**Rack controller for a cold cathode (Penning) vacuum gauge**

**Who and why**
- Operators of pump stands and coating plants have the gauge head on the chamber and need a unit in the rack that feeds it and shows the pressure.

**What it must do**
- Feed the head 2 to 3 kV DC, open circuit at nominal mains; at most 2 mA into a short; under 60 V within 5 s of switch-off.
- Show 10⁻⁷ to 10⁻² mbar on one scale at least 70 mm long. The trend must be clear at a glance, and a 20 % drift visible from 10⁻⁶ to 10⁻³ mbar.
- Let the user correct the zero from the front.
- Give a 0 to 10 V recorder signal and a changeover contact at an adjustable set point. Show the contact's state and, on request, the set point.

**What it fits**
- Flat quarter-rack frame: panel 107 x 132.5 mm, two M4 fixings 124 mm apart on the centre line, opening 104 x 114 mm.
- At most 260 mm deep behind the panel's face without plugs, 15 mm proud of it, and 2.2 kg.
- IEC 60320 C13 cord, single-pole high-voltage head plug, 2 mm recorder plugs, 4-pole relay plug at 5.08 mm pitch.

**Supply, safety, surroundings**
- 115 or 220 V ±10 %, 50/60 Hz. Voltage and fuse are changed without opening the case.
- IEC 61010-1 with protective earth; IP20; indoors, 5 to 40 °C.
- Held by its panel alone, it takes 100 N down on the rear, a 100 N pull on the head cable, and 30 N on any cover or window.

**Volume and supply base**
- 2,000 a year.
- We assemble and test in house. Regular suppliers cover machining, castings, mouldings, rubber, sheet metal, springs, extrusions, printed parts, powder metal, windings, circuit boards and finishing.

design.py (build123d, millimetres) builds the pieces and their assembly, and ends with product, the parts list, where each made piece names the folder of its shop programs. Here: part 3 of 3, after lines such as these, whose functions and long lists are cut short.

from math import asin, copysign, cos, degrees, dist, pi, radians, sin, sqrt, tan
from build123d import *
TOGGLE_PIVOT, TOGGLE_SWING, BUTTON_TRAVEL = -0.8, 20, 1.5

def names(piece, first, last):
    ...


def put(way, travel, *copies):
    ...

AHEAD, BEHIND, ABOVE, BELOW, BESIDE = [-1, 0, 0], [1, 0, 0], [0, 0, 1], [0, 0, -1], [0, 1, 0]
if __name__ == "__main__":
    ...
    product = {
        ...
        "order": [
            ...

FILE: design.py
            put(BEHIND, 10, *names("Side wall", 1, 2)), put(AHEAD, 15, *names("Front screw", 1, 4)),
            put(AHEAD, 35, "@meter"), put(BEHIND, 220, *names("Meter washer", 1, 4)), put(BEHIND, 220, *names("Meter nut", 1, 4)),
            put(BEHIND, 230, "@chassis"), put(ABOVE, 90, *names("Bracket washer", 1, 4)), put(ABOVE, 90, *names("Bracket screw", 1, 4)),
            put(AHEAD, 15, "Toothed washer-3"), put(AHEAD, 15, "Earth nut-3"),
            put(BEHIND, 35, "@rear"), put(BEHIND, 30, *names("Rear screw", 1, 4)),
            put(BEHIND, 15, "Toothed washer-2"), put(BEHIND, 15, "Earth nut-2"),
            put(BEHIND, 15, "Socket screw-2"), put(AHEAD, 15, "Socket washer-2"), put(AHEAD, 15, "Socket nut-2"),
            put(BEHIND, 235, "@bottom"), put(BEHIND, 235, "Top cover-1"), put(BEHIND, 25, *names("Cover washer", 1, 2)), put(BEHIND, 25, *names("Cover screw", 1, 2)),
            put(BEHIND, 30, "Cord connector-1"), put(ABOVE, 10, "Mains plug-1"),
        ],
        # The red lamp burns above the set point and the green one below it, never both
        "show": [{"move": {"power": TOGGLE_SWING}, "seconds": 0.5}, {"move": {"pointer": 96}, "seconds": 1}, {"move": {"pointer": 59}, "seconds": 1},
                 {"light": True, "seconds": 0.3}, {"move": {"pointer": 15}, "seconds": 1.2}, {"move": {"button": BUTTON_TRAVEL}, "seconds": 0.3},
                 {"move": {"pointer": 59}, "seconds": 0.8}, {"move": {"button": 0, "pointer": 15}, "seconds": 0.9}],
        "stands": False,
        "mounted": ["Front plate-1"],
        "spec": {"volts": 220, "watts": 5, "ip": 20, "range_c": [5, 40], "grams": 1900,
                 "loads": [{"on": "Rear plate-1", "newtons": 100, "way": BELOW}, {"on": "Gauge socket-1", "newtons": 100, "way": BEHIND},  # a hand, a tug on the head's cable
                           {"on": "Meter cover-1", "newtons": 30, "way": BEHIND}, {"on": "Top cover-1", "newtons": 30, "way": BELOW}],  # rigidity, IEC 61010
                 "mates": [["Front plate-1", "3U quarter-rack panel"], ["Mains inlet-1", "IEC 60320 C14"], ["Gauge socket-1", "high-voltage gauge plug"],
                           ["Red jack-1", "2 mm test plug"], ["Green jack-1", "2 mm test plug"], ["Relay connector-1", "4-pole plug, pitch 5.08"]]},
    }
